Our customers put controls on workshop walls where machines are hosed down and the air carries dust and oil.
We need a wall-mount steel enclosure with a hinged, sealed door. It is sold empty, and the installer fits the equipment.

1. Volume is 4,000 a year. Factory cost is to stay under 45 euros complete. Other sizes will follow and should share the door hardware.
2. Over everything that projects, at most 320 mm wide, 450 mm high and 190 mm off the wall. One person hangs it: at most 9 kg empty.
3. Equipment is built up on the bench, on 35 mm rails (IEC 60715), then goes in from the front. It needs a clear flat area of 200 x 220 mm, 100 mm of height everywhere above it, and support for 15 kg.
4. Shut, it meets IP66 (IEC 60529).
5. The door opens and shuts with one short movement of a flat screwdriver (1.2 x 8 mm blade), at no more than 3.5 N m. There must be no other way in from outside.
6. The door opens at least 105 degrees. A 50 N push on its free edge at the end of travel must not bend anything for good. It comes off with hand tools.
7. It fixes to a flat wall with M8 bolts, driven from inside with the equipment already in. Installers cut their own cable entries, so leave the walls plain.
8. Door to body is at most 0.1 ohm, and that path carries 1.5 kA for 0.1 s. The supply's protective conductor gets its own M6 connection.
9. Contents lose 35 W. The inside may run at most 20 K above the room.
10. The maker is a sheet-metal and welding shop with a paint line. It has no press that can draw a door-sized panel, and no robot for laying sealant.

The designer's answer:

## What the limits come to

I set the box at 280 x 400 x 165 mm, which leaves room for a latch in front.

- **Heat.** Front, sides, top and bottom give 0.34 m². At about 5.5 W/m²K and 20 K that is 37 W, so I need no vents, which would fight IP66.
- **Mass.** Body and door take about 0.5 m² of sheet, or 5.9 kg at 1.5 mm. Sheet of 2 mm adds nearly 2 kg and takes the box to about 9.4 kg, over the limit. I take 1.5 mm.
- **Door stop.** The hinge pin is 272 mm from the door's free edge, and the door stops against the body on a lever of only 9.7 mm. A 50 N push becomes 50 × 272 / 9.7 = 1.4 kN. This is the hardest load in the product.

## Main choices

| Question | Taken | Weighed against it | Why that loses |
|---|---|---|---|
| Body | folded back and sides, two welded end walls | one cross-shaped blank | about a quarter of a 650 x 770 mm blank is scrap; the last folds need a 277 mm punch that must leave through a 230 mm opening |
| Steel | mild steel, powder coated | stainless | dearer sheet, and the paint line is there |
| Opening | raised lip behind a gutter | seal on a flat rim | water lies against the seal along the top |
| Closing | one quarter-turn cam | M6 screw clamps | 2.3 mm of seal squeeze takes over two turns each |
| Hinge | hidden behind the door's skirt | surface hinges | their pins can be driven out from outside |

## Keeping hose water away from the seal

Each wall turns inward as a 25 mm rim, forward as a neck and outward as a lip. The gutter so formed leads water round the opening. The door's skirt is 18.5 mm deep and reaches 12.8 mm past the sealing plane, so a jet from the front or the side can't strike the seal directly.

The gasket is soft polyurethane foam, 10 mm wide and 6.5 mm high, in a 4.2 mm gap. Hinge play and the door's spring may open the gap to 4.8 mm, so the squeeze runs from 35 down to 26%.

At about 20 kPa over 1,200 mm of gasket, the push is at most 20 kPa × 10 mm × 1,200 mm = 240 N. The cam takes a little over half, about 125 N. Foam three times as firm would triple the latch torque and break the 3.5 N m limit, so the softness is what allows a single latch.

## One quarter turn

The cam is 4 mm steel and reaches 32 mm from its axis. Shut, it laps the flat of the rim by 9 mm. Open, it clears the neck by 5 mm. Its leading edge is bent back 15 degrees and falls 2.9 mm, more than the 2.3 mm of squeeze. With grease, the torque at the cam's tip is at most 125 N × 0.032 m × tan(15° + 9°) = 1.8 N m, plus friction in the bearing.

The flat behind the ramp then carries the load, so the gasket can't turn the cam back. A lug on the cam runs in a quarter recess in the barrel's end and stops it at both ends of the 90 degrees.

Two ways through the latch need closing. An O-ring on the turning insert is squeezed 20%. A flat seal under the bezel is squeezed 23%, and a shoulder that lands on the door keeps the nut from crushing it.

## Hinges behind the skirt

The pin lies 7 mm in from the side and 13 mm behind the door's face. The skirt's edge swings on an 8.5 mm radius and the rim is 10 mm away, which leaves 1.5 mm. The door opens to 118.6 degrees.

The stop load gives each hinge 0.7 kN. In the door leaf's 2 mm leg, 110 mm long, that is 700 × 10.5 / 73 = 100 MPa. The body leaf's front corner, 15.8 mm from the pin, sees at most 700 × 15.8 / 73 = 150 MPa. Leaves half as long would see twice that. Hence long leaves with five knuckles, in S355MC, which also takes the tight curls.

Both pins go in from the 125 mm space between the hinges. A knurl and a clip can each keep a pin in alone.

## Equipment, wall and earth

The 220 x 340 mm panel passes the 230 x 350 mm opening. It sits 15 mm off the back on four welded M8 studs. Notched corners let a socket reach the wall bolts. The panel stays unpainted, so its serrated nuts earth it.

A 4 mm² lead bonds the door, because greased and painted hinges can't be relied on. A third M6 stud takes the supply's conductor.

## Making the pieces

| Piece | Material | Process | What it asks of the shape |
|---|---|---|---|
| Wrapper, end walls, door | DC01, 1.5 mm | laser, fold, weld, powder coat | one bend radius, mitred corners |
| Inner panel | DX51D, 2 mm | laser | flat, holes with play |
| Hinge leaves | S355MC, 2 mm | progressive die | bends of one thickness |
| Hinge pin | stainless 420 | cold heading, rolled knurl and groove, hardening | shank at wire size |
| Gasket | polyurethane foam | foamed in a grooved plate, bonded | draft, no joint |
| Latch housing, insert | zinc | die casting, machined seats | draft |
| Cam | S235, 4 mm | progressive die, zinc plated | even thickness |
| Flat seal | NBR, 1.5 mm | steel-rule die | plain ring |

Four thousand boxes don't pay for large forming tools, so the big pieces are lasered and folded. The dies for hinges and latch are worth having because other sizes share them.

Bought parts are weld studs, nuts, screws, washers, O-ring, wave washer, pin clips, ring lugs and bonded seals for the wall bolts. The toothed housing nut bites through the paint and earths the latch.

## Order of assembly

1. Weld studs and end walls to the wrapper; grind the seams and the lip's mitres flush.
2. Weld on the hinge leaves and the door's earth stud. Mask, phosphate and powder coat.
3. Bond in the gasket. Build the latch and fit it in the door.
4. Set the collar nuts and bolt the panel on.
5. Connect the bonding lead with the door beside the box.
6. Hang the door open, drive in the greased pins and clip them.

Wall bolts and their seals go in on site.

## Check against the brief

| Need | Verdict |
|---|---|
| 4,000 a year, shared hardware | laser and dies suit the number; hinges and latch fit other box sizes, but two hinges and the room to drive in their pins take about 340 mm of height, a longer gasket raises the latch torque and a wider door the stop load, so the largest door they can serve is still to be worked out |
| 45 euros | not costed; mild steel, a single latch and shared dies serve it |
| Size | met: 280 x 400 mm, 171 mm over the latch |
| 9 kg | met: 7.45 kg |
| Area, rails and height | met: 220 x 252 mm between the upper and lower panel nuts; rails are drilled on; 112 mm behind the latch, the worst fixed place; where the bonding lead's slack lies is to be tested |
| 15 kg | to be tested: the weight bends the studs with only 37 N × 16 mm / 36 mm³ = 16 MPa, but contents that stand out also pull at the upper studs and flex the back sheet |
| IP66 | to be tested |
| Oil in the air | open: the latch's NBR seals bear it, but the wall bolts' seals are EPDM, which mineral oil swells, and must change to NBR; the gasket's foam is to be tested in oil |
| One short movement, no other way in | met: 90 degrees; pins lie behind the skirt |
| 3.5 N m | to be tested; estimate 2.8 N m if the grease is gone |
| 105 degrees | met: 118.6 |
| 50 N at the stop | missed: the hand sum passes, but a more cautious estimate has a door leaf yield from about 37 N and the wrapper from 48 N; it takes the stay named below, then a test on a sample |
| Door off with hand tools | met: clips, pins and one lead |
| M8 bolts from inside, plain walls | met: top and bottom are bare; each side wall has one earth stud inside |
| 0.1 ohm | lead about 1 milliohm; joints to be tested |
| 1.5 kA for 0.1 s | met by the lead: 143 × 4 / √0.1 = 1.8 kA; joints to be tested |
| Supply's own M6 | met |
| 35 W at 20 K | about 37 W by the sum above; to be tested |

The stop is the weak spot that hidden hinges bring: the pin sits so close to the edge that the stop has almost no lever. There is no stay or buffer to soften it. Nothing returns the cam either, so the user must turn it shut.

Before release, the door needs a stay that catches it on a longer lever, past 105 degrees but before it meets the body, and a sample must then bear the 50 N push unbent. Still to be worked out are the stay's length and its two pivots, how it folds behind the shut door clear of the gasket and the equipment, how its pull gets into 1.5 mm sheet, and how it comes off with hand tools. The model doesn't have this stay yet.

design.py (build123d, millimetres) builds the pieces and their assembly, and ends with product, the parts list, where each made piece names the folder of its shop programs. Its other words: bodies: what moves as one, the first standing still; joins: how the copies of a body hold; joints: a tree, each at 0 in the pose drawn; after: joints that move first; holds_by: the pair that keeps a setting, or hand, or load; flexible: thin and springy; stops: copies that meet at the end of a range; order: each copy with the way it comes from, and how far; show: about six seconds of the product at work; stands: false if it is held, hung or bolted down; mounted: what a wall, door or bench holds; carries: the load of its use; yearly: how many are made in a year; spec: the ratings, loads, sizes and flows of such a product; turn: leaves its place by turning; tools: tool points with their payload; harnesses: wires and cables with their ends, holds and runs, cut to length.

FILE: design.py
"""Wall-mount steel enclosure: welded body, gasketed door on concealed hinges, quarter-turn latch."""
from math import cos, radians, sin, tan

from build123d import *


# Body and door; the door's face lies at y = 0
WIDTH, HEIGHT, DEPTH = 280, 400, 165
SHEET = 1.5
BEND = 1.5  # inside radius
EDGE = BEND + SHEET  # outside radius
RIM_Y = 23  # front face of the body
BODY_DEPTH = DEPTH - RIM_Y
DRESS = 1.4  # radius to which the end seams are ground
WELD_GAP = 0.1  # at each side of a mitre; the welds that fill the mitres are not drawn
RIM, LIP = 25, 8  # gutter round the opening
SEAL_GAP = 4.2  # from door to lip; hinge play and the door's spring widen it by 0.2 to 0.6
NECK = RIM_Y - SHEET - SEAL_GAP
DOOR_INSET, SKIRT = 0.5, 18.5
DOOR_W, DOOR_H = WIDTH - 2 * DOOR_INSET, HEIGHT - 2 * DOOR_INSET
GASKET_W, GASKET_H, GASKET_CORNER = 10, 6.5, 6  # free sizes; soft foam, 20 kPa when squeezed by a third
GASKET_INSET = 20  # its crown lies on the flat of the lip
WALL_HOLE, WALL_INSET, WALL_BOLT_M, WALL_BOLT_L = 10, 36, 8, 25
WALL_PITCH = (WIDTH - 2 * WALL_INSET, HEIGHT - 2 * WALL_INSET)
WALL_RING_BORE, WALL_RING_D, WALL_RING_T = 14, 18, 1.5  # the seal's steel ring takes the bolt's clamp
WALL_SEAL_BORE, WALL_SEAL_WEB, WALL_BEAD_D, WALL_BEAD_W, WALL_BEAD_T = 7.8, 0.5, 12.6, 0.6, 1.9

# Hinges
HINGE_INSET, HINGE_Y, HINGE_PITCH = 7, 13, 235
HINGE_X = HINGE_INSET - WIDTH / 2
LEAF_T, LEAF_BEND, KNUCKLE_BORE, CURL = 2, 2, 4.3, 290
CURL_R = (KNUCKLE_BORE + LEAF_T) / 2  # to the middle of the strip
LEAF_L, KNUCKLE_L, KNUCKLE_PITCH, KNUCKLE_PLAY = 110, 28, 47, 1.2
BODY_GAP, DOOR_GAP = KNUCKLE_L + KNUCKLE_PLAY, KNUCKLE_PITCH - KNUCKLE_L
NOTCH, NOTCH_CORNER = 4.8, 1  # from the pin to the floor of the gaps between knuckles
BODY_TOE, DOOR_TOE = 6, 5  # from the pin to the edges of the welded feet
PIN_D, PIN_L, PIN_HEAD_D, PIN_HEAD_H = 4, LEAF_L + 4, 7, 1.5
KNURL_D, KNURL_L = 4.4, 4  # bites into the first knuckle, so that the pin neither turns nor drops
CLIP_GROOVE, CLIP_GROOVE_W, CLIP_D, CLIP_T, CLIP_AT = 3.2, 0.65, 7, 0.6, LEAF_L + 0.8  # DIN 6799
SWING = 118.6  # until the door's edge meets the body's

# Inner panel and earthing
PANEL_W, PANEL_H, PANEL_T, PANEL_CORNER, PANEL_HOLE = 220, 340, 2, 5, 10
SOCKET_ROOM = 13  # from each wall bolt to the panel's notched corner
STUD_PITCH, STAND_OFF = (180, 270), 15
STUD_M, STUD_THREAD, STUD_L, STUD_FLANGE = 8, 1.25, 30, 9  # ISO 13918 PT
EARTH_M, EARTH_THREAD, EARTH_L, EARTH_FLANGE = 6, 1, 20, 7.5  # ISO 13918 PT
FLANGE_H, RUN_OUT = 1, 2  # of both studs, from the sheet
WASHER_T = 1.6  # ISO 7089 M6 and M8, DIN 127 M6
LUG_SEAT = WASHER_T  # a washer round the stud's flange seats the lug
LUG_HOLE, LUG_D, LUG_T, LUG_L, CRIMP_BORE, CRIMP_L = 6.4, 11, 1, 16, 3.6, 6  # DIN 46234
CRIMP_R, LEAD_L = CRIMP_BORE / 2 + LUG_T, 215
DOOR_EARTH = (-80, SHEET, 70)
BODY_EARTH = (SHEET - WIDTH / 2, 55, 240)
SUPPLY_EARTH = (WIDTH / 2 - SHEET, 55, 70)  # for the supply's protective conductor alone

# Latch; its z points out of the door, from the back of the bezel
LATCH_X, LATCH_TURN = WIDTH / 2 - 45, 90
BEZEL_D, BEZEL_TOP_D, BEZEL_H, BEZEL_RIM, BEZEL_BLEND = 28, 22, 4.5, 1.8, 2
HEAD_BORE, HEAD_L, SLOT_W, SLOT_DEPTH, BREAK = 16, 7, 2, 2.5, 0.4
CUTOUT_D, CUTOUT_FLATS = 22.5, 20.1
BARREL_D, BARREL_PITCH, BARREL_FLATS = 22, 1.5, 19.9  # M22 x 1.5
NUT_FLATS, NUT_T = 27, 5
NOSE_D, NOSE_L = 19.7, 2.5  # plain end of the barrel, under the thread's root
SEAL_T, SEAL_FITTED, SHOULDER_D = 1.5, 1.15, 24
SHANK_BORE, PLAY, DRAFT = 11.5, 0.1, 2  # the insert's plating takes 0.02 of the play
RING_BORE, RING_CORD, GROOVE_D, GROOVE_W, GROOVE_LAND = 13, 1.5, 13.6, 2, 1.5
WAVE_OD, WAVE_ID, WAVE_T, WAVE_H = 15.6, 12.8, 0.2, 0.9  # 1.65 high when free
THRUST_D, THRUST_H = 12.6, WAVE_H  # takes the gasket's pull before the wave washer is flat
END_FLOAT = 0.4  # between barrel and cam while the door is latched
SQUARE, SCREW_M, SCREW_PITCH, SCREW_L, TAP_DRILL, TAP_DEPTH, DRILL_DEPTH = 8, 5, 0.8, 10, 4.2, 12, 15
CORE_D, CORE_TIP_D, CORE_DEPTH, MOUTH_D, MOUTH_L = 3.9, 3, 26, 5.3, 1.5
CAM_REACH, CAM_W, CAM_T, CAM_CORNER, SQUARE_CORNER = 32, 19, 4, 2, 1
RAMP_W, RAMP_L, RAMP_ANGLE, RAMP_ROOT = 14, 10, 15, 3
WAIST_FROM, WAIST_TO = 4, 14  # the cam's leading edge falls back to the ramp's root
STOP_D, STOP_H, STOP_AT, RECESS = 4, 2, 9, 2.3  # half-sheared lug on the cam
GRIP = SEAL_FITTED + RIM_Y + SHEET  # from the bezel to the back of the rim
BARREL_L = GRIP - END_FLOAT
HEAD_Z = BEZEL_H - HEAD_L
FLOOR_Z = HEAD_Z - WAVE_H
GROOVE_Z = HEAD_Z + GROOVE_LAND
TAIL_Z = 0.3 - GRIP - CAM_T  # short of the cam's back, so that the screw clamps the cam

UP = (Align.CENTER, Align.CENTER, Align.MIN)
DOWN = (Align.CENTER, Align.CENTER, Align.MAX)


def gutter_line():
    """Middle of the sheet from a wall through rim, neck and lip; x runs inward from the outside."""
    neck_x, lip_y = RIM - SHEET / 2, SHEET / 2 - NECK
    with BuildLine() as section:
        bend = JernArc((SHEET / 2, EDGE), (0, -1), BEND + SHEET / 2, 90)
        FilletPolyline(bend @ 1, (neck_x, SHEET / 2), (neck_x, lip_y), (RIM - LIP, lip_y), radius=BEND + SHEET / 2)
    return section.wire()


def skirt_line():
    """Middle of the sheet from the door's edge to its face; x runs inward from the outside."""
    with BuildLine() as section:
        skirt = Line((SHEET / 2, SKIRT), (SHEET / 2, EDGE))
        JernArc(skirt @ 1, skirt % 1, BEND + SHEET / 2, 90)
    return section.wire()


def mitre(line):
    """Point, direction and set-back along a section, so that two such strips meet edge to edge."""
    edges = line.order_edges()
    places = [(edges[0], 0)]
    for edge in edges:
        places += [(edge, t) for t in ([1] if edge.geom_type == GeomType.LINE else [1 / 3, 2 / 3, 1])]
    return [(e @ t, e % t, (e @ t).X + abs((e % t).Y) * SHEET / 2 + WELD_GAP) for e, t in places]


def mitred_strip(line, length):
    """A folded edge of that section, along z and mitred at both ends."""
    with BuildPart() as strip:
        with BuildSketch():
            trace(line, line_width=SHEET)
        extrude(amount=length / 2, both=True)
        for end in (-length / 2, length / 2):
            for point, way, set_back in mitre(line):
                with BuildSketch(Plane(point + (0, 0, end), x_dir=(0, 0, 1), z_dir=way)):
                    Rectangle(2 * set_back, 1.5 * SHEET)
            loft(ruled=True, mode=Mode.SUBTRACT)
    return strip.part


def double_d(diameter, flats):
    with BuildSketch() as shape:
        Circle(diameter / 2)
        Rectangle(2 * diameter, flats, mode=Mode.INTERSECT)
    return shape.sketch


def make_wrapper():
    gutter = Pos(-WIDTH / 2, 0) * mitred_strip(gutter_line(), HEIGHT)
    with BuildPart() as wrapper:
        with BuildSketch():  # back and sides
            with BuildLine():
                x, y = (WIDTH - SHEET) / 2, BODY_DEPTH - SHEET / 2
                FilletPolyline((-x, EDGE), (-x, y), (x, y), (x, EDGE), radius=BEND + SHEET / 2)
            trace(line_width=SHEET)
        extrude(amount=HEIGHT / 2 - SHEET, both=True)
        add(gutter)
        mirror(gutter, Plane.YZ)
        with BuildSketch(Plane.XZ.offset(-BODY_DEPTH)):
            with GridLocations(*WALL_PITCH, 2, 2):
                Circle(WALL_HOLE / 2)
        extrude(amount=SHEET, mode=Mode.SUBTRACT)
    return wrapper.part


def make_end_wall():
    gutter = mitred_strip(gutter_line(), WIDTH)
    with BuildPart() as end:
        with BuildSketch() as plate:  # lies on the wrapper's edges
            with Locations((0, EDGE)):
                Rectangle(WIDTH, BODY_DEPTH - EDGE, align=(Align.CENTER, Align.MIN))
            fillet(plate.vertices().group_by(Axis.Y)[-1], EDGE)
        extrude(amount=SHEET)
        fillet(end.edges().group_by(Axis.Z)[0].sort_by(Axis.Y)[1:], DRESS)
        add(gutter, rotation=(0, -90, 0))
    return end.part


def make_door():
    side = Location((-DOOR_W / 2, 0, 0), (90, 0, 0)) * mitred_strip(skirt_line(), DOOR_H)
    end = Location((0, -DOOR_H / 2, 0), (90, 90, 0)) * mitred_strip(skirt_line(), DOOR_W)
    with BuildPart() as door:
        Box(DOOR_W - 2 * EDGE, DOOR_H - 2 * EDGE, SHEET, align=UP)
        with PolarLocations(0, 2):
            add([side, end])
        with BuildSketch(Pos(LATCH_X, 0)):
            add(double_d(CUTOUT_D, CUTOUT_FLATS))
        extrude(amount=SHEET, mode=Mode.SUBTRACT)
    return door.part


def make_gasket():
    with BuildPart() as gasket:
        with BuildSketch():
            for side, mode in ((GASKET_W, Mode.ADD), (-GASKET_W, Mode.SUBTRACT)):
                RectangleRounded(WIDTH - 2 * GASKET_INSET + side, HEIGHT - 2 * GASKET_INSET + side,
                                 GASKET_CORNER, mode=mode)  # full corners cover the lip's mitres
        extrude(amount=GASKET_H, taper=DRAFT)
        fillet(gasket.edges().group_by(Axis.Z)[-1], GASKET_H / 2)
    return gasket.part


def make_body_leaf():
    """A channel that nests in the gutter; the door's skirt swings into it."""
    web_x, foot_y = RIM - SHEET - HINGE_INSET - LEAF_T / 2, RIM_Y - HINGE_Y - LEAF_T / 2
    with BuildPart() as leaf:
        with BuildSketch():
            with BuildLine():
                CenterArc((0, 0), CURL_R, -90, -CURL)
                FilletPolyline((0, -CURL_R), (web_x, -CURL_R), (web_x, foot_y), (BODY_TOE, foot_y),
                               radius=LEAF_BEND + LEAF_T / 2)
            trace(line_width=LEAF_T)
        extrude(amount=LEAF_L / 2, both=True)
        with BuildSketch(Plane.XZ):
            with Locations((-NOTCH, 0)), GridLocations(0, KNUCKLE_PITCH, 1, 2):
                RectangleRounded(4 * NOTCH, BODY_GAP, NOTCH_CORNER)
        extrude(amount=NOTCH, both=True, mode=Mode.SUBTRACT)
    return leaf.part


def make_door_leaf():
    """Two knuckles on a long foot, which spreads the load of the stop over the door's sheet."""
    foot_y = SHEET + LEAF_T / 2 - HINGE_Y
    with BuildPart() as leaf:
        with BuildSketch():
            with BuildLine():
                CenterArc((0, 0), CURL_R, 180, -CURL)
                FilletPolyline((-CURL_R, 0), (-CURL_R, foot_y), (DOOR_TOE, foot_y), radius=LEAF_BEND + LEAF_T / 2)
            trace(line_width=LEAF_T)
        extrude(amount=LEAF_L / 2, both=True)
        with BuildSketch(Plane.YZ):
            with Locations((NOTCH, 0)), GridLocations(0, KNUCKLE_PITCH, 1, 3):
                RectangleRounded(4 * NOTCH, DOOR_GAP, NOTCH_CORNER)
        extrude(amount=NOTCH, both=True, mode=Mode.SUBTRACT)
    return leaf.part


def make_hinge_pin():
    with BuildPart() as pin:
        Cylinder(PIN_HEAD_D / 2, PIN_HEAD_H, align=UP)
        Cylinder(PIN_D / 2, PIN_L, align=DOWN)
        rims = pin.edges().filter_by(GeomType.CIRCLE).sort_by(Axis.Z)
        chamfer([rims[0], rims[-1]], BREAK)
        Cylinder(KNURL_D / 2, KNURL_L, align=DOWN)  # straight knurl, drawn plain
        with Locations((0, 0, -KNURL_L)):
            Cone(PIN_D / 2, KNURL_D / 2, BREAK, align=DOWN)
        with BuildSketch(Plane.XY.offset(-CLIP_AT)):
            Circle(PIN_D)
            Circle(CLIP_GROOVE / 2, mode=Mode.SUBTRACT)
        extrude(amount=-CLIP_GROOVE_W, mode=Mode.SUBTRACT)
    return pin.part


def make_panel():
    with BuildPart() as panel:
        with BuildSketch() as plate:
            Rectangle(PANEL_W, WALL_PITCH[1] - 2 * SOCKET_ROOM)
            Rectangle(WALL_PITCH[0] - 2 * SOCKET_ROOM, PANEL_H)
            fillet(plate.vertices(), PANEL_CORNER)
            with GridLocations(*STUD_PITCH, 2, 2):
                Circle(PANEL_HOLE / 2, mode=Mode.SUBTRACT)
        extrude(amount=PANEL_T)
    return panel.part


def stop_recess():
    """A quarter of the barrel's end; its flanks stop the cam's lug."""
    with BuildPart() as recess:
        with Locations((-STOP_D / 2, -STOP_D / 2, -BARREL_L)):
            Box(BARREL_D, BARREL_D, RECESS, align=Align.MIN)
    return recess.part


def make_housing():
    recess = stop_recess()
    with BuildPart() as housing:
        with BuildSketch(Plane.XZ) as bezel:
            Polygon((0, 0), (BEZEL_D / 2, 0), (BEZEL_D / 2 - BEZEL_RIM * tan(radians(DRAFT)), BEZEL_RIM),
                    (BEZEL_TOP_D / 2, BEZEL_H), (0, BEZEL_H), align=None)
            fillet(bezel.vertices().sort_by(Axis.X)[2:4], BEZEL_BLEND)
        revolve(axis=Axis.Z)
        Cylinder(SHOULDER_D / 2, SEAL_FITTED, align=DOWN)  # lands on the door, so that the nut can't crush the seal
        fillet(housing.faces().filter_by(Plane.XY).sort_by(Axis.Z)[1].inner_wires()[0].edges(), BREAK)
        with BuildSketch():  # threaded barrel; its flats key it in the door
            add(double_d(BARREL_D, BARREL_FLATS))
        extrude(amount=NOSE_L - BARREL_L)
        with BuildSketch(Plane.XY.offset(NOSE_L - BARREL_L)):  # the nose leads the nut on
            Circle(NOSE_D / 2)
        extrude(amount=-NOSE_L, taper=DRAFT)
        with Locations((0, 0, BEZEL_H)):
            CounterBoreHole(SHANK_BORE / 2, HEAD_BORE / 2, BEZEL_H - FLOOR_Z)
        chamfer(housing.faces().sort_by(Axis.Z)[-1].inner_wires()[0].edges(), BREAK)
        add(recess, mode=Mode.SUBTRACT)
    return housing.part


def make_insert():
    with BuildPart() as insert:
        with Locations((0, 0, HEAD_Z)):
            Cylinder((HEAD_BORE - PLAY) / 2, HEAD_L, align=UP)
            chamfer(insert.edges().filter_by(GeomType.CIRCLE), BREAK)
            Cylinder(THRUST_D / 2, THRUST_H, align=DOWN)
            Cylinder((SHANK_BORE - PLAY) / 2, GRIP + HEAD_Z, align=DOWN)
        with BuildSketch(Plane.XY.offset(-GRIP)):  # square tail
            RectangleRounded(SQUARE - PLAY, SQUARE - PLAY, SQUARE_CORNER)
        extrude(amount=GRIP + TAIL_Z, taper=1)
        with BuildSketch(Plane.XY.offset(GROOVE_Z)):  # O-ring groove
            Circle(HEAD_BORE / 2)
            Circle(GROOVE_D / 2, mode=Mode.SUBTRACT)
        extrude(amount=GROOVE_W, mode=Mode.SUBTRACT)
        with BuildSketch(Plane.XY.offset(BEZEL_H)):  # slot for a 1.2 x 8 blade, ISO 2380
            Rectangle(BEZEL_D, SLOT_W)
        extrude(amount=-SLOT_DEPTH, taper=DRAFT, mode=Mode.SUBTRACT)
        with Locations((0, 0, TAIL_Z)):
            Cylinder(MOUTH_D / 2, MOUTH_L, align=UP, mode=Mode.SUBTRACT)
            Cylinder(SCREW_M / 2, TAP_DEPTH, align=UP, mode=Mode.SUBTRACT)
            Cylinder(TAP_DRILL / 2, DRILL_DEPTH, align=UP, mode=Mode.SUBTRACT)
            Cone(CORE_D / 2, CORE_TIP_D / 2, CORE_DEPTH, align=UP, mode=Mode.SUBTRACT)
    return insert.part


def make_cam():
    with BuildPart() as cam:
        with BuildSketch() as plan:
            Circle(CAM_W / 2)
            Polygon((0, -CAM_W / 2), (WAIST_FROM, -CAM_W / 2), (WAIST_TO, -RAMP_ROOT), (CAM_REACH, -RAMP_ROOT),
                    (CAM_REACH, CAM_W / 2), (0, CAM_W / 2), align=None)
            fillet(plan.vertices().group_by(Axis.X)[-1].sort_by(Axis.Y)[-1], CAM_CORNER)
            RectangleRounded(SQUARE, SQUARE, SQUARE_CORNER, mode=Mode.SUBTRACT)
        extrude(amount=CAM_T)
        # the leading edge is bent back as a ramp, which draws the door in
        root = Plane((CAM_REACH - RAMP_W / 2, -RAMP_ROOT, 0))
        fold = Axis(root.origin - (0, 0, CAM_T), (1, 0, 0))
        with BuildSketch(root.rotated((90, 0, 0))):
            Rectangle(RAMP_W, CAM_T, align=(Align.CENTER, Align.MIN))
        revolve(axis=fold, revolution_arc=RAMP_ANGLE)
        with BuildSketch(Plane(fold.position).rotated((RAMP_ANGLE, 0, 0)).offset(CAM_T)) as ramp:
            Rectangle(RAMP_W, RAMP_L, align=(Align.CENTER, Align.MAX))
            fillet(ramp.vertices().group_by(Axis.Y)[0], CAM_CORNER)
        extrude(amount=CAM_T)
        with Locations((STOP_AT, 0, CAM_T)):
            Cylinder(STOP_D / 2, STOP_H, align=UP)
        with Locations((STOP_AT, 0, 0)):
            Cylinder(STOP_D / 2, STOP_H, align=UP, mode=Mode.SUBTRACT)
    return cam.part


def make_flat_seal():
    with BuildPart() as seal:
        with BuildSketch():
            Circle(BEZEL_D / 2)
            Circle(SHOULDER_D / 2, mode=Mode.SUBTRACT)
        extrude(amount=SEAL_T)
    return seal.part


# Bought parts

def make_washer(bore, outside, thickness):
    with BuildPart() as washer:
        Cylinder(outside / 2, thickness, align=UP)
        Hole(bore / 2)
    return washer.part


def make_spring_washer(bore, outside, thickness):
    ring = make_washer(bore, outside, thickness)
    with BuildPart() as washer:
        add(ring)
        with Locations(Location((outside / 2, 0, thickness / 2), (30, 0, 0))):  # slanting split
            Box(outside / 2, BREAK, 4 * thickness, mode=Mode.SUBTRACT)
    return washer.part


def make_wall_seal():
    """The bead seals between the back wall and the bolt's flange; the web centres it on the bolt."""
    upper = [(WALL_SEAL_BORE / 2, WALL_SEAL_WEB / 2), (WALL_BEAD_D / 2 - 2 * WALL_BEAD_W, WALL_SEAL_WEB / 2),
             ((WALL_BEAD_D - WALL_BEAD_W) / 2, WALL_BEAD_T / 2), ((WALL_BEAD_D + WALL_BEAD_W) / 2, WALL_BEAD_T / 2),
             (WALL_RING_BORE / 2, WALL_RING_T / 2)]
    with BuildPart() as seal:
        with BuildSketch(Plane.XZ), Locations((0, WALL_RING_T / 2)):
            Polygon(*[(r, -z) for r, z in upper], *reversed(upper), align=None)
        revolve(axis=Axis.Z)
    return seal.part


def make_weld_stud(thread, pitch, length, flange):
    """As welded: the ignition tip under the flange has burnt away."""
    with BuildPart() as stud:
        Cylinder(flange / 2, FLANGE_H, align=UP)
        Cylinder((thread - 0.65 * pitch) / 2, RUN_OUT, align=UP)
        with Locations((0, 0, RUN_OUT)):
            Cylinder(thread / 2, length - RUN_OUT, align=UP)
        chamfer(stud.edges().group_by(Axis.Z)[-1], 0.6 * pitch)
    return stud.part


def make_lug():
    with BuildPart() as lug:
        with BuildSketch():
            Circle(LUG_D / 2)
            Rectangle(LUG_L, CRIMP_BORE, align=(Align.MIN, Align.CENTER))
            Circle(LUG_HOLE / 2, mode=Mode.SUBTRACT)
        extrude(amount=LUG_T)
        with BuildSketch(Plane.YZ.offset(LUG_L)), Locations((0, CRIMP_R)):
            Circle(CRIMP_R)
            Circle(CRIMP_BORE / 2, mode=Mode.SUBTRACT)
        extrude(amount=-CRIMP_L)
    return lug.part


def flanged_hexagon(flats, height, flange):
    with BuildPart() as head:
        with BuildSketch():
            RegularPolygon(flats / 2, 6, major_radius=False)
        extrude(amount=height)
        Cylinder(flange / 2, height / 6, align=UP)
        with Locations((0, 0, height / 6)):
            Cone(flange / 2, 0.48 * flats, height / 6, align=UP)
    return head.part


def make_flange_nut(thread, flats, flange):
    head = flanged_hexagon(flats, thread, flange)
    with BuildPart() as nut:
        add(head)
        Hole(thread / 2)
    return nut.part


def make_flange_bolt(thread, length, flats, height, flange):
    head = flanged_hexagon(flats, height, flange)
    with BuildPart() as bolt:
        add(head)
        Cylinder(thread / 2, length, align=DOWN)
        chamfer(bolt.edges().group_by(Axis.Z)[0], thread / 10)
    return bolt.part


def make_nut(thread, flats, height):
    with BuildPart() as nut:
        with BuildSketch():
            RegularPolygon(flats / 2, 6, major_radius=False)
        extrude(amount=height)
        Hole(thread / 2)
    return nut.part


def make_clip():
    with BuildPart() as clip:
        with BuildSketch():
            Circle(CLIP_D / 2)
            Circle(CLIP_GROOVE / 2, mode=Mode.SUBTRACT)
            Rectangle(0.85 * CLIP_GROOVE, CLIP_D, align=(Align.CENTER, Align.MIN), mode=Mode.SUBTRACT)
        extrude(amount=CLIP_T)
    return clip.part


def make_o_ring():
    with BuildPart() as ring:
        Torus((RING_BORE + RING_CORD) / 2, RING_CORD / 2)
    return ring.part


def make_wave_washer():
    wave, turns = (WAVE_H - WAVE_T) / 2, [radians(a) for a in range(0, 360, 10)]
    rims = [Edge.make_spline([(r * cos(a), r * sin(a), wave + wave * cos(3 * a)) for a in turns], periodic=True)
            for r in (WAVE_ID / 2, WAVE_OD / 2)]
    with BuildPart() as washer:
        extrude(Face.make_surface_from_curves(*rims), amount=WAVE_T, dir=(0, 0, 1))
    return washer.part


if __name__ == "__main__":
    flip = Rot(180, 0, 0)
    on_door = Location((0, 0, HEIGHT / 2), (-90, 0, 0))
    on_back = Location((0, DEPTH - SHEET, HEIGHT / 2), (90, 0, 0))
    latch = Location((LATCH_X, -SEAL_FITTED, HEIGHT / 2), (90, 0, 0))
    hinges = [Pos(HINGE_X, HINGE_Y, (HEIGHT + KNUCKLE_PLAY + side * HINGE_PITCH) / 2) for side in (-1, 1)]
    pins = [hinges[0] * Pos(0, 0, LEAF_L / 2), hinges[1] * Rot(0, 180, 0) * Pos(0, 0, LEAF_L / 2)]
    studs = [on_back * place for place in GridLocations(*STUD_PITCH, 2, 2)]
    wall_holes = [on_back * place for place in GridLocations(*WALL_PITCH, 2, 2)]
    earths = [Location(BODY_EARTH, (0, 90, 0)), Location(DOOR_EARTH, (-90, 0, -90)),
              Location(SUPPLY_EARTH, (0, -90, 0))]
    over_lugs = [place * Pos(0, 0, LUG_SEAT + lug) for place, lug in zip(earths, (LUG_T, LUG_T, 0))]
    end_wall = make_end_wall()
    wall_washer = make_washer(WALL_RING_BORE, WALL_RING_D, WALL_RING_T)
    wall_bolt = make_flange_bolt(WALL_BOLT_M, WALL_BOLT_L, 13, 8.1, 18)
    panel_nut, housing_nut = make_flange_nut(STUD_M, 13, 17.9), make_nut(BARREL_D, NUT_FLATS, NUT_T)
    assembly = Compound(children=[
        Pos(0, RIM_Y, HEIGHT / 2) * make_wrapper(),  # Wrapper-1
        Pos(0, RIM_Y, 0) * end_wall,  # End wall-1
        Location((0, RIM_Y, HEIGHT), (0, 180, 0)) * end_wall,  # End wall-2
        on_door * make_door(),  # Door-1
        on_door * Pos(0, 0, SHEET) * make_gasket(),  # Gasket-1
        *[place * make_body_leaf() for place in hinges],  # Body leaf
        *[place * Pos(0, 0, -KNUCKLE_PLAY / 2) * make_door_leaf() for place in hinges],  # Door leaf
        *[place * make_hinge_pin() for place in pins],  # Hinge pin
        *[place * Pos(0, 0, -CLIP_AT - CLIP_T) * make_clip() for place in pins],  # Pin clip
        *[place * make_weld_stud(STUD_M, STUD_THREAD, STUD_L, STUD_FLANGE) for place in studs],  # Collar stud
        *[place * Pos(0, 0, STAND_OFF) * flip * panel_nut for place in studs],  # Collar nut
        on_back * Pos(0, 0, STAND_OFF) * make_panel(),  # Inner panel-1
        *[place * Pos(0, 0, STAND_OFF + PANEL_T) * panel_nut for place in studs],  # Panel nut
        *[place * make_weld_stud(EARTH_M, EARTH_THREAD, EARTH_L, EARTH_FLANGE) for place in earths],  # Earth stud
        *[place * make_washer(8.4, 16, WASHER_T) for place in earths],  # Lug seat
        *[place * Pos(0, 0, LUG_SEAT) * make_lug() for place in earths[:2]],  # Ring lug
        *[place * make_washer(6.4, 12, WASHER_T) for place in over_lugs],  # Earth washer
        *[place * Pos(0, 0, WASHER_T) * make_spring_washer(6.1, 11.8, WASHER_T) for place in over_lugs],  # Lock washer
        *[place * Pos(0, 0, 2 * WASHER_T) * make_nut(EARTH_M, 10, 5.2) for place in over_lugs],  # Earth nut
        *[place * make_wall_seal() for place in wall_holes],  # Wall seal
        *[place * wall_washer for place in wall_holes],  # Wall washer
        *[place * Pos(0, 0, WALL_RING_T) * wall_bolt for place in wall_holes],  # Wall bolt
        latch * make_housing(),  # Latch housing-1
        latch * flip * make_flat_seal(),  # Flat seal-1
        latch * Pos(0, 0, -SEAL_FITTED - SHEET) * flip * housing_nut,  # Housing nut-1
        latch * Pos(0, 0, FLOOR_Z) * make_wave_washer(),  # Wave washer-1
        latch * make_insert(),  # Latch insert-1
        latch * Pos(0, 0, GROOVE_Z + GROOVE_W / 2) * make_o_ring(),  # O-ring-1
        latch * Pos(0, 0, -GRIP - CAM_T) * make_cam(),  # Cam-1
        latch * Pos(0, 0, -GRIP - CAM_T) * flip * make_flange_bolt(SCREW_M, SCREW_L, 8, 5.4, 11.8),  # Cam screw-1
    ])


def copies(piece, count):
    return [f"{piece}-{n + 1}" for n in range(count)]


def thread(male, d, pitch, start, end):
    return [{"male": male, "d": d, "pitch": pitch, "from": [0, 0, start], "to": [0, 0, end]}]


GREY, BLACK = "#b9caca paint", "#303034 paint"
FRONT, BEHIND, LEFT, RIGHT, ABOVE, BELOW = [0, -1, 0], [0, 1, 0], [-1, 0, 0], [1, 0, 0], [0, 0, 1], [0, 0, -1]
ROUND_LEFT_RIM, ROUND_RIGHT_RIM = [[40, 0, 0], [0, -80, 0]], [[-40, 0, 0], [0, -80, 0]]
EARTH_STACK = ["Lug seat", "Ring lug", "Earth washer", "Lock washer", "Earth nut"]
BONDED_SEAL = "self-centring bonded seal M8, 7.8 x 18 x 1.5, EPDM"
FLANGE_NUT = {"bought": "serrated flange nut M8, class 8, zinc plated, DIN 6923", "grams": 7.9,
              "material": "steel, class 8", "finish": "zinc steel", "threads": thread(False, STUD_M, STUD_THREAD, 0, 8)}

product = {
    "name": "Wall-mount steel enclosure with quarter-turn latch",
    "yearly": 4000,
    "pieces": {
        "Wrapper": {"folder": "wrapper", "material": "steel DC01", "finish": GREY},
        "End wall": {"folder": "end_wall", "material": "steel DC01", "finish": GREY},
        "Door": {"folder": "door", "material": "steel DC01", "finish": GREY},
        # gasket and seals are drawn at their free sizes, into what squeezes them
        "Gasket": {"folder": "gasket", "material": "foam", "finish": "black foam"},
        # both leaves are of the cold-forming grade S355MC, EN 10149-2, which bears their tight curls
        "Body leaf": {"folder": "body_leaf", "material": "structural steel S355", "finish": GREY},
        "Door leaf": {"folder": "door_leaf", "material": "structural steel S355", "finish": GREY},
        "Hinge pin": {"folder": "hinge_pin", "material": "stainless steel 420", "finish": "stainless steel"},
        "Inner panel": {"folder": "inner_panel", "material": "galvanised steel DX51D", "finish": "zinc steel"},
        "Latch housing": {"folder": "latch_housing", "material": "zinc", "finish": BLACK,
                          "threads": thread(True, BARREL_D, BARREL_PITCH, -SEAL_FITTED, NOSE_L - BARREL_L)},
        "Latch insert": {"folder": "latch_insert", "material": "zinc", "finish": "#38343a black chrome",
                         "threads": thread(False, SCREW_M, SCREW_PITCH, TAIL_Z, TAIL_Z + TAP_DEPTH)},
        "Cam": {"folder": "cam", "material": "mild steel S235", "finish": "zinc steel"},
        "Flat seal": {"folder": "flat_seal", "material": "rubber NBR", "finish": "black rubber"},
        "O-ring": {"bought": "ORING 13x1.5", "material": "rubber NBR"},
        "Pin clip": {"bought": "DIN6799 3.2", "material": "stainless spring steel 301", "finish": "stainless steel"},
        "Wave washer": {"bought": "wave spring washer for bearing 625, 15.6 x 12.8 x 0.2, 1.65 high when free, 20 N",
                        "material": "spring steel", "finish": "bright steel", "grams": 0.1, "flexible": True},
        # the nut's teeth bite through the door's coat, which locks it and earths the latch
        "Housing nut": {"bought": "toothed earthing nut M22x1.5, hexagon 27, 5 thick, zinc plated", "grams": 11,
                        "material": "zinc steel", "finish": "zinc steel",
                        "threads": thread(False, BARREL_D, BARREL_PITCH, 0, NUT_T)},
        # the serrations that lock the screw and the nuts are not drawn
        "Cam screw": {"bought": "serrated hex flange bolt M5 x 10, class 8.8, zinc plated, DIN 6921, locking patch",
                      "material": "steel, class 8.8", "finish": "zinc steel", "grams": 4.2,
                      "threads": thread(True, SCREW_M, SCREW_PITCH, -1.6, -SCREW_L)},
        "Collar stud": {"bought": "weld stud M8 x 30, ISO 13918 PT, steel 4.8, copper plated", "grams": 9.7,
                        "material": "mild steel S235", "finish": "copper plated steel",
                        "threads": thread(True, STUD_M, STUD_THREAD, RUN_OUT, STUD_L)},
        # the panel is clamped and earthed between two flanges, so that tightening doesn't pull on the weld
        "Collar nut": FLANGE_NUT,
        "Panel nut": FLANGE_NUT,
        "Earth stud": {"bought": "weld stud M6 x 20, ISO 13918 PT, steel 4.8, copper plated", "grams": 3.7,
                       "material": "mild steel S235", "finish": "copper plated steel",
                       "threads": thread(True, EARTH_M, EARTH_THREAD, RUN_OUT, EARTH_L)},
        "Lug seat": {"bought": "ISO7089 M8", "finish": "zinc steel"},  # covers the bare patch round the stud
        "Ring lug": {"bought": "ring terminal DIN 46234 M6, 2.5 to 6 mm2", "material": "copper, tinned",
                     "finish": "tin", "grams": 1.4},
        "Earth washer": {"bought": "ISO7089 M6", "finish": "zinc steel"},
        "Lock washer": {"bought": "spring lock washer M6, DIN 127 B, 6.1 x 11.8 x 1.6", "material": "zinc steel",
                        "finish": "zinc steel", "grams": 0.9},
        "Earth nut": {"bought": "ISO4032 M6", "finish": "zinc steel"},  # tightened to 4 N m
        "Wall seal": {"bought": BONDED_SEAL, "material": "rubber EPDM", "finish": "black rubber", "grams": 0.15},
        "Wall washer": {"bought": BONDED_SEAL, "material": "zinc steel", "finish": "zinc steel", "grams": 1.2},
        "Wall bolt": {"bought": "hex flange bolt M8 x 25, class 8.8, zinc plated, DIN 6921", "grams": 18.7,
                      "material": "steel, class 8.8", "finish": "zinc steel",
                      "threads": thread(True, WALL_BOLT_M, 1.25, -2.5, -WALL_BOLT_L)},
    },
    "bodies": {
        "body": ["Wrapper-1"],
        "door": ["Door-1", "Gasket-1", *copies("Door leaf", 2),
                 "Earth stud-2", *[f"{piece}-2" for piece in EARTH_STACK],
                 "Latch housing-1", "Flat seal-1", "Housing nut-1", "Wave washer-1"],
        "cam": ["Latch insert-1", "O-ring-1", "Cam-1", "Cam screw-1"],
    },
    "joins": [
        *[[end, "Wrapper-1", "weld"] for end in copies("End wall", 2)],  # continuous MIG seams, ground flush
        # MIG fillets in a jig, across both ends: they shut the lap against run-off and stay clear of the door's skirt
        *[[leaf, "Wrapper-1", "weld"] for leaf in copies("Body leaf", 2)],
        *[[leaf, "Door-1", "weld"] for leaf in copies("Door leaf", 2)],  # 1.5 mm fillets along the toe and both ends
        # capacitor-discharge stud welds
        *[[stud, "Wrapper-1", "weld"] for stud in [*copies("Collar stud", 4), "Earth stud-1", "Earth stud-3"]],
        ["Earth stud-2", "Door-1", "weld"],
        *[[pin, leaf, "press"] for pin, leaf in zip(copies("Hinge pin", 2), copies("Body leaf", 2))],  # by the knurl
        ["Gasket-1", "Door-1", "glue"],
    ],
    "joints": [
        {"name": "swing", "type": "hinge", "on": "body", "moves": "door", "at": [HINGE_X, HINGE_Y, HEIGHT / 2],
         "axis": BELOW, "range": [0, SWING], "after": {"latch": LATCH_TURN}, "holds_by": "hand"},
        # the washer holds the open cam; shut, the gasket presses it on the rim and that friction holds it
        {"name": "latch", "type": "hinge", "on": "door", "moves": "cam", "at": [LATCH_X, 0, HEIGHT / 2],
         "axis": FRONT, "range": [0, LATCH_TURN], "holds_by": ["Wave washer-1", "Latch insert-1"]},
    ],
    "stops": [
        {"joint": "swing", "at": SWING, "between": ["Door-1", "Wrapper-1"]},
        {"joint": "latch", "at": 0, "between": ["Cam-1", "Latch housing-1"]},
        {"joint": "latch", "at": LATCH_TURN, "between": ["Cam-1", "Latch housing-1"]},
    ],
    "harnesses": [{
        "name": "Bonding lead", "after": "Ring lug-1",
        "ends": {"body": {"on": "Earth stud-1", "drawn": "Ring lug-1", "by": "ring M6", "out": BELOW, "row": RIGHT,
                          "at": Vector(BODY_EARTH) + (LUG_SEAT + CRIMP_R, 0, -LUG_L)},
                 "door": {"on": "Earth stud-2", "drawn": "Ring lug-2", "by": "ring M6", "out": ABOVE, "row": BEHIND,
                          "at": Vector(DOOR_EARTH) + (0, LUG_SEAT + CRIMP_R, LUG_L)}},
        "runs": [["body", LEAD_L, "door"]],
        "wires": [["PE", "body.1", "door.1", "4 mm2 green-yellow flex"]],
    }],
    # body and door are powder coated after their last weld, before anything is fitted
    "order": [
        {"put": ["Wrapper-1"]},
        {"put": copies("Collar stud", 4), "from": FRONT, "travel": DEPTH},
        {"put": ["Earth stud-1"], "path": ROUND_LEFT_RIM},
        {"put": ["Earth stud-3"], "path": ROUND_RIGHT_RIM},
        {"put": ["End wall-1"], "from": BELOW, "travel": 40},
        {"put": ["End wall-2"], "from": ABOVE, "travel": 40},
        {"put": copies("Body leaf", 2), "from": LEFT, "travel": 40},
        {"put": copies("Collar nut", 4), "from": FRONT, "travel": DEPTH},  # run down to a gauge, with thread locker
        {"put": ["Inner panel-1"], "from": FRONT, "travel": DEPTH},
        {"put": copies("Panel nut", 4), "from": FRONT, "travel": DEPTH},
        *[{"put": [f"{piece}-3"], "path": ROUND_RIGHT_RIM} for piece in EARTH_STACK if piece != "Ring lug"],
        # each lug goes under its washers and nut while the door lies beside the box
        *[{"put": [f"{piece}-1"], "path": ROUND_LEFT_RIM} for piece in EARTH_STACK],
        # seals and bolts go in on site, past the panel's corners, with the door hung and open
        {"put": copies("Wall seal", 4) + copies("Wall washer", 4), "from": FRONT, "travel": DEPTH},
        {"put": copies("Wall bolt", 4), "from": FRONT, "travel": 200},
        {"group": "insert", "steps": [
            {"put": ["Latch insert-1"]},
            {"put": ["O-ring-1"], "from": BEHIND, "travel": 40}]},
        {"group": "barrel", "steps": [
            {"put": ["Latch housing-1"]},
            {"put": ["Flat seal-1"], "from": BEHIND, "travel": 40},
            {"put": ["Wave washer-1"], "from": FRONT, "travel": 40},
            {"put": ["@insert"], "from": FRONT, "travel": 40}]},  # with silicone grease on ring and journals
        {"group": "door", "steps": [
            {"put": ["Door-1"]},
            {"put": [*copies("Door leaf", 2), "Earth stud-2"], "from": BEHIND, "travel": 40},
            {"put": ["Gasket-1"], "from": BEHIND, "travel": 40},
            {"put": ["@barrel"], "from": FRONT, "travel": 40},
            {"put": ["Housing nut-1"], "from": BEHIND, "travel": 40},
            {"put": ["Cam-1"], "from": BEHIND, "travel": 40},
            {"put": ["Cam screw-1"], "from": BEHIND, "travel": 40},
            *[{"put": [f"{piece}-2"], "from": BEHIND, "travel": 40} for piece in EARTH_STACK]]},
        {"put": ["@door"], "turn": {"at": [WIDTH / 2 - RIM + EDGE, RIM_Y + SHEET, 0], "axis": ABOVE, "angle": 3},
         "path": [[-13, 0, 0], [0, -60, 0]]},
        # the greased pins are driven in from between the hinges and clipped with the door open
        {"put": ["Hinge pin-1"], "path": [[0, 0, PIN_L + 1], [0, -60, 0]]},
        {"put": ["Hinge pin-2"], "path": [[0, 0, -PIN_L - 1], [0, -60, 0]]},
        {"put": copies("Pin clip", 2), "from": FRONT, "travel": 20},
    ],
    "show": [
        {"move": {"latch": LATCH_TURN}, "seconds": 1},
        {"move": {"swing": SWING}, "seconds": 2},
        {"move": {"swing": 0}, "seconds": 2},
        {"move": {"latch": 0}, "seconds": 1},
    ],
    "carries": [{"on": ["Inner panel-1"], "newtons": 200}],
    "stands": False,
    "mounted": ["Wrapper-1", *copies("Wall bolt", 4)],
    "spec": {
        "size": [WIDTH, None, HEIGHT], "grams": 7450, "ip": 66,
        # the empty box has no electrical rating: these are those of what it may house
        "volts": 600, "amps": 32, "hz": 60, "ka": 10, "watts_lost": 35, "cooling": "AN",
        "mates": [["Earth stud-1", "stud M6", Vector(BODY_EARTH) + (LUG_SEAT, 0, 0), RIGHT],
                  ["Earth stud-2", "stud M6", Vector(DOOR_EARTH) + (0, LUG_SEAT, 0), BEHIND],
                  ["Earth stud-3", "stud M6", Vector(SUPPLY_EARTH) - (LUG_SEAT, 0, 0), LEFT],
                  *[[stud, "stud M8"] for stud in copies("Collar stud", 4)],
                  ["Wrapper-1", f"holes {WALL_PITCH[0]}"]],
        # the panel comes out once the door is open and its four nuts are off
        "swap": {"pull": FRONT, "grip": "Inner panel-1", "release": "latch", "live": False, "tools": True},
        "loads": [{"joint": "latch", "newton_metres": 3},
                  {"on": "Cam-1", "newtons": 125, "way": BEHIND,  # the gasket's push at its firmest, borne at the rim
                   "at": [WIDTH / 2 - RIM + EDGE, RIM_Y + SHEET, HEIGHT / 2]}],
    },
}
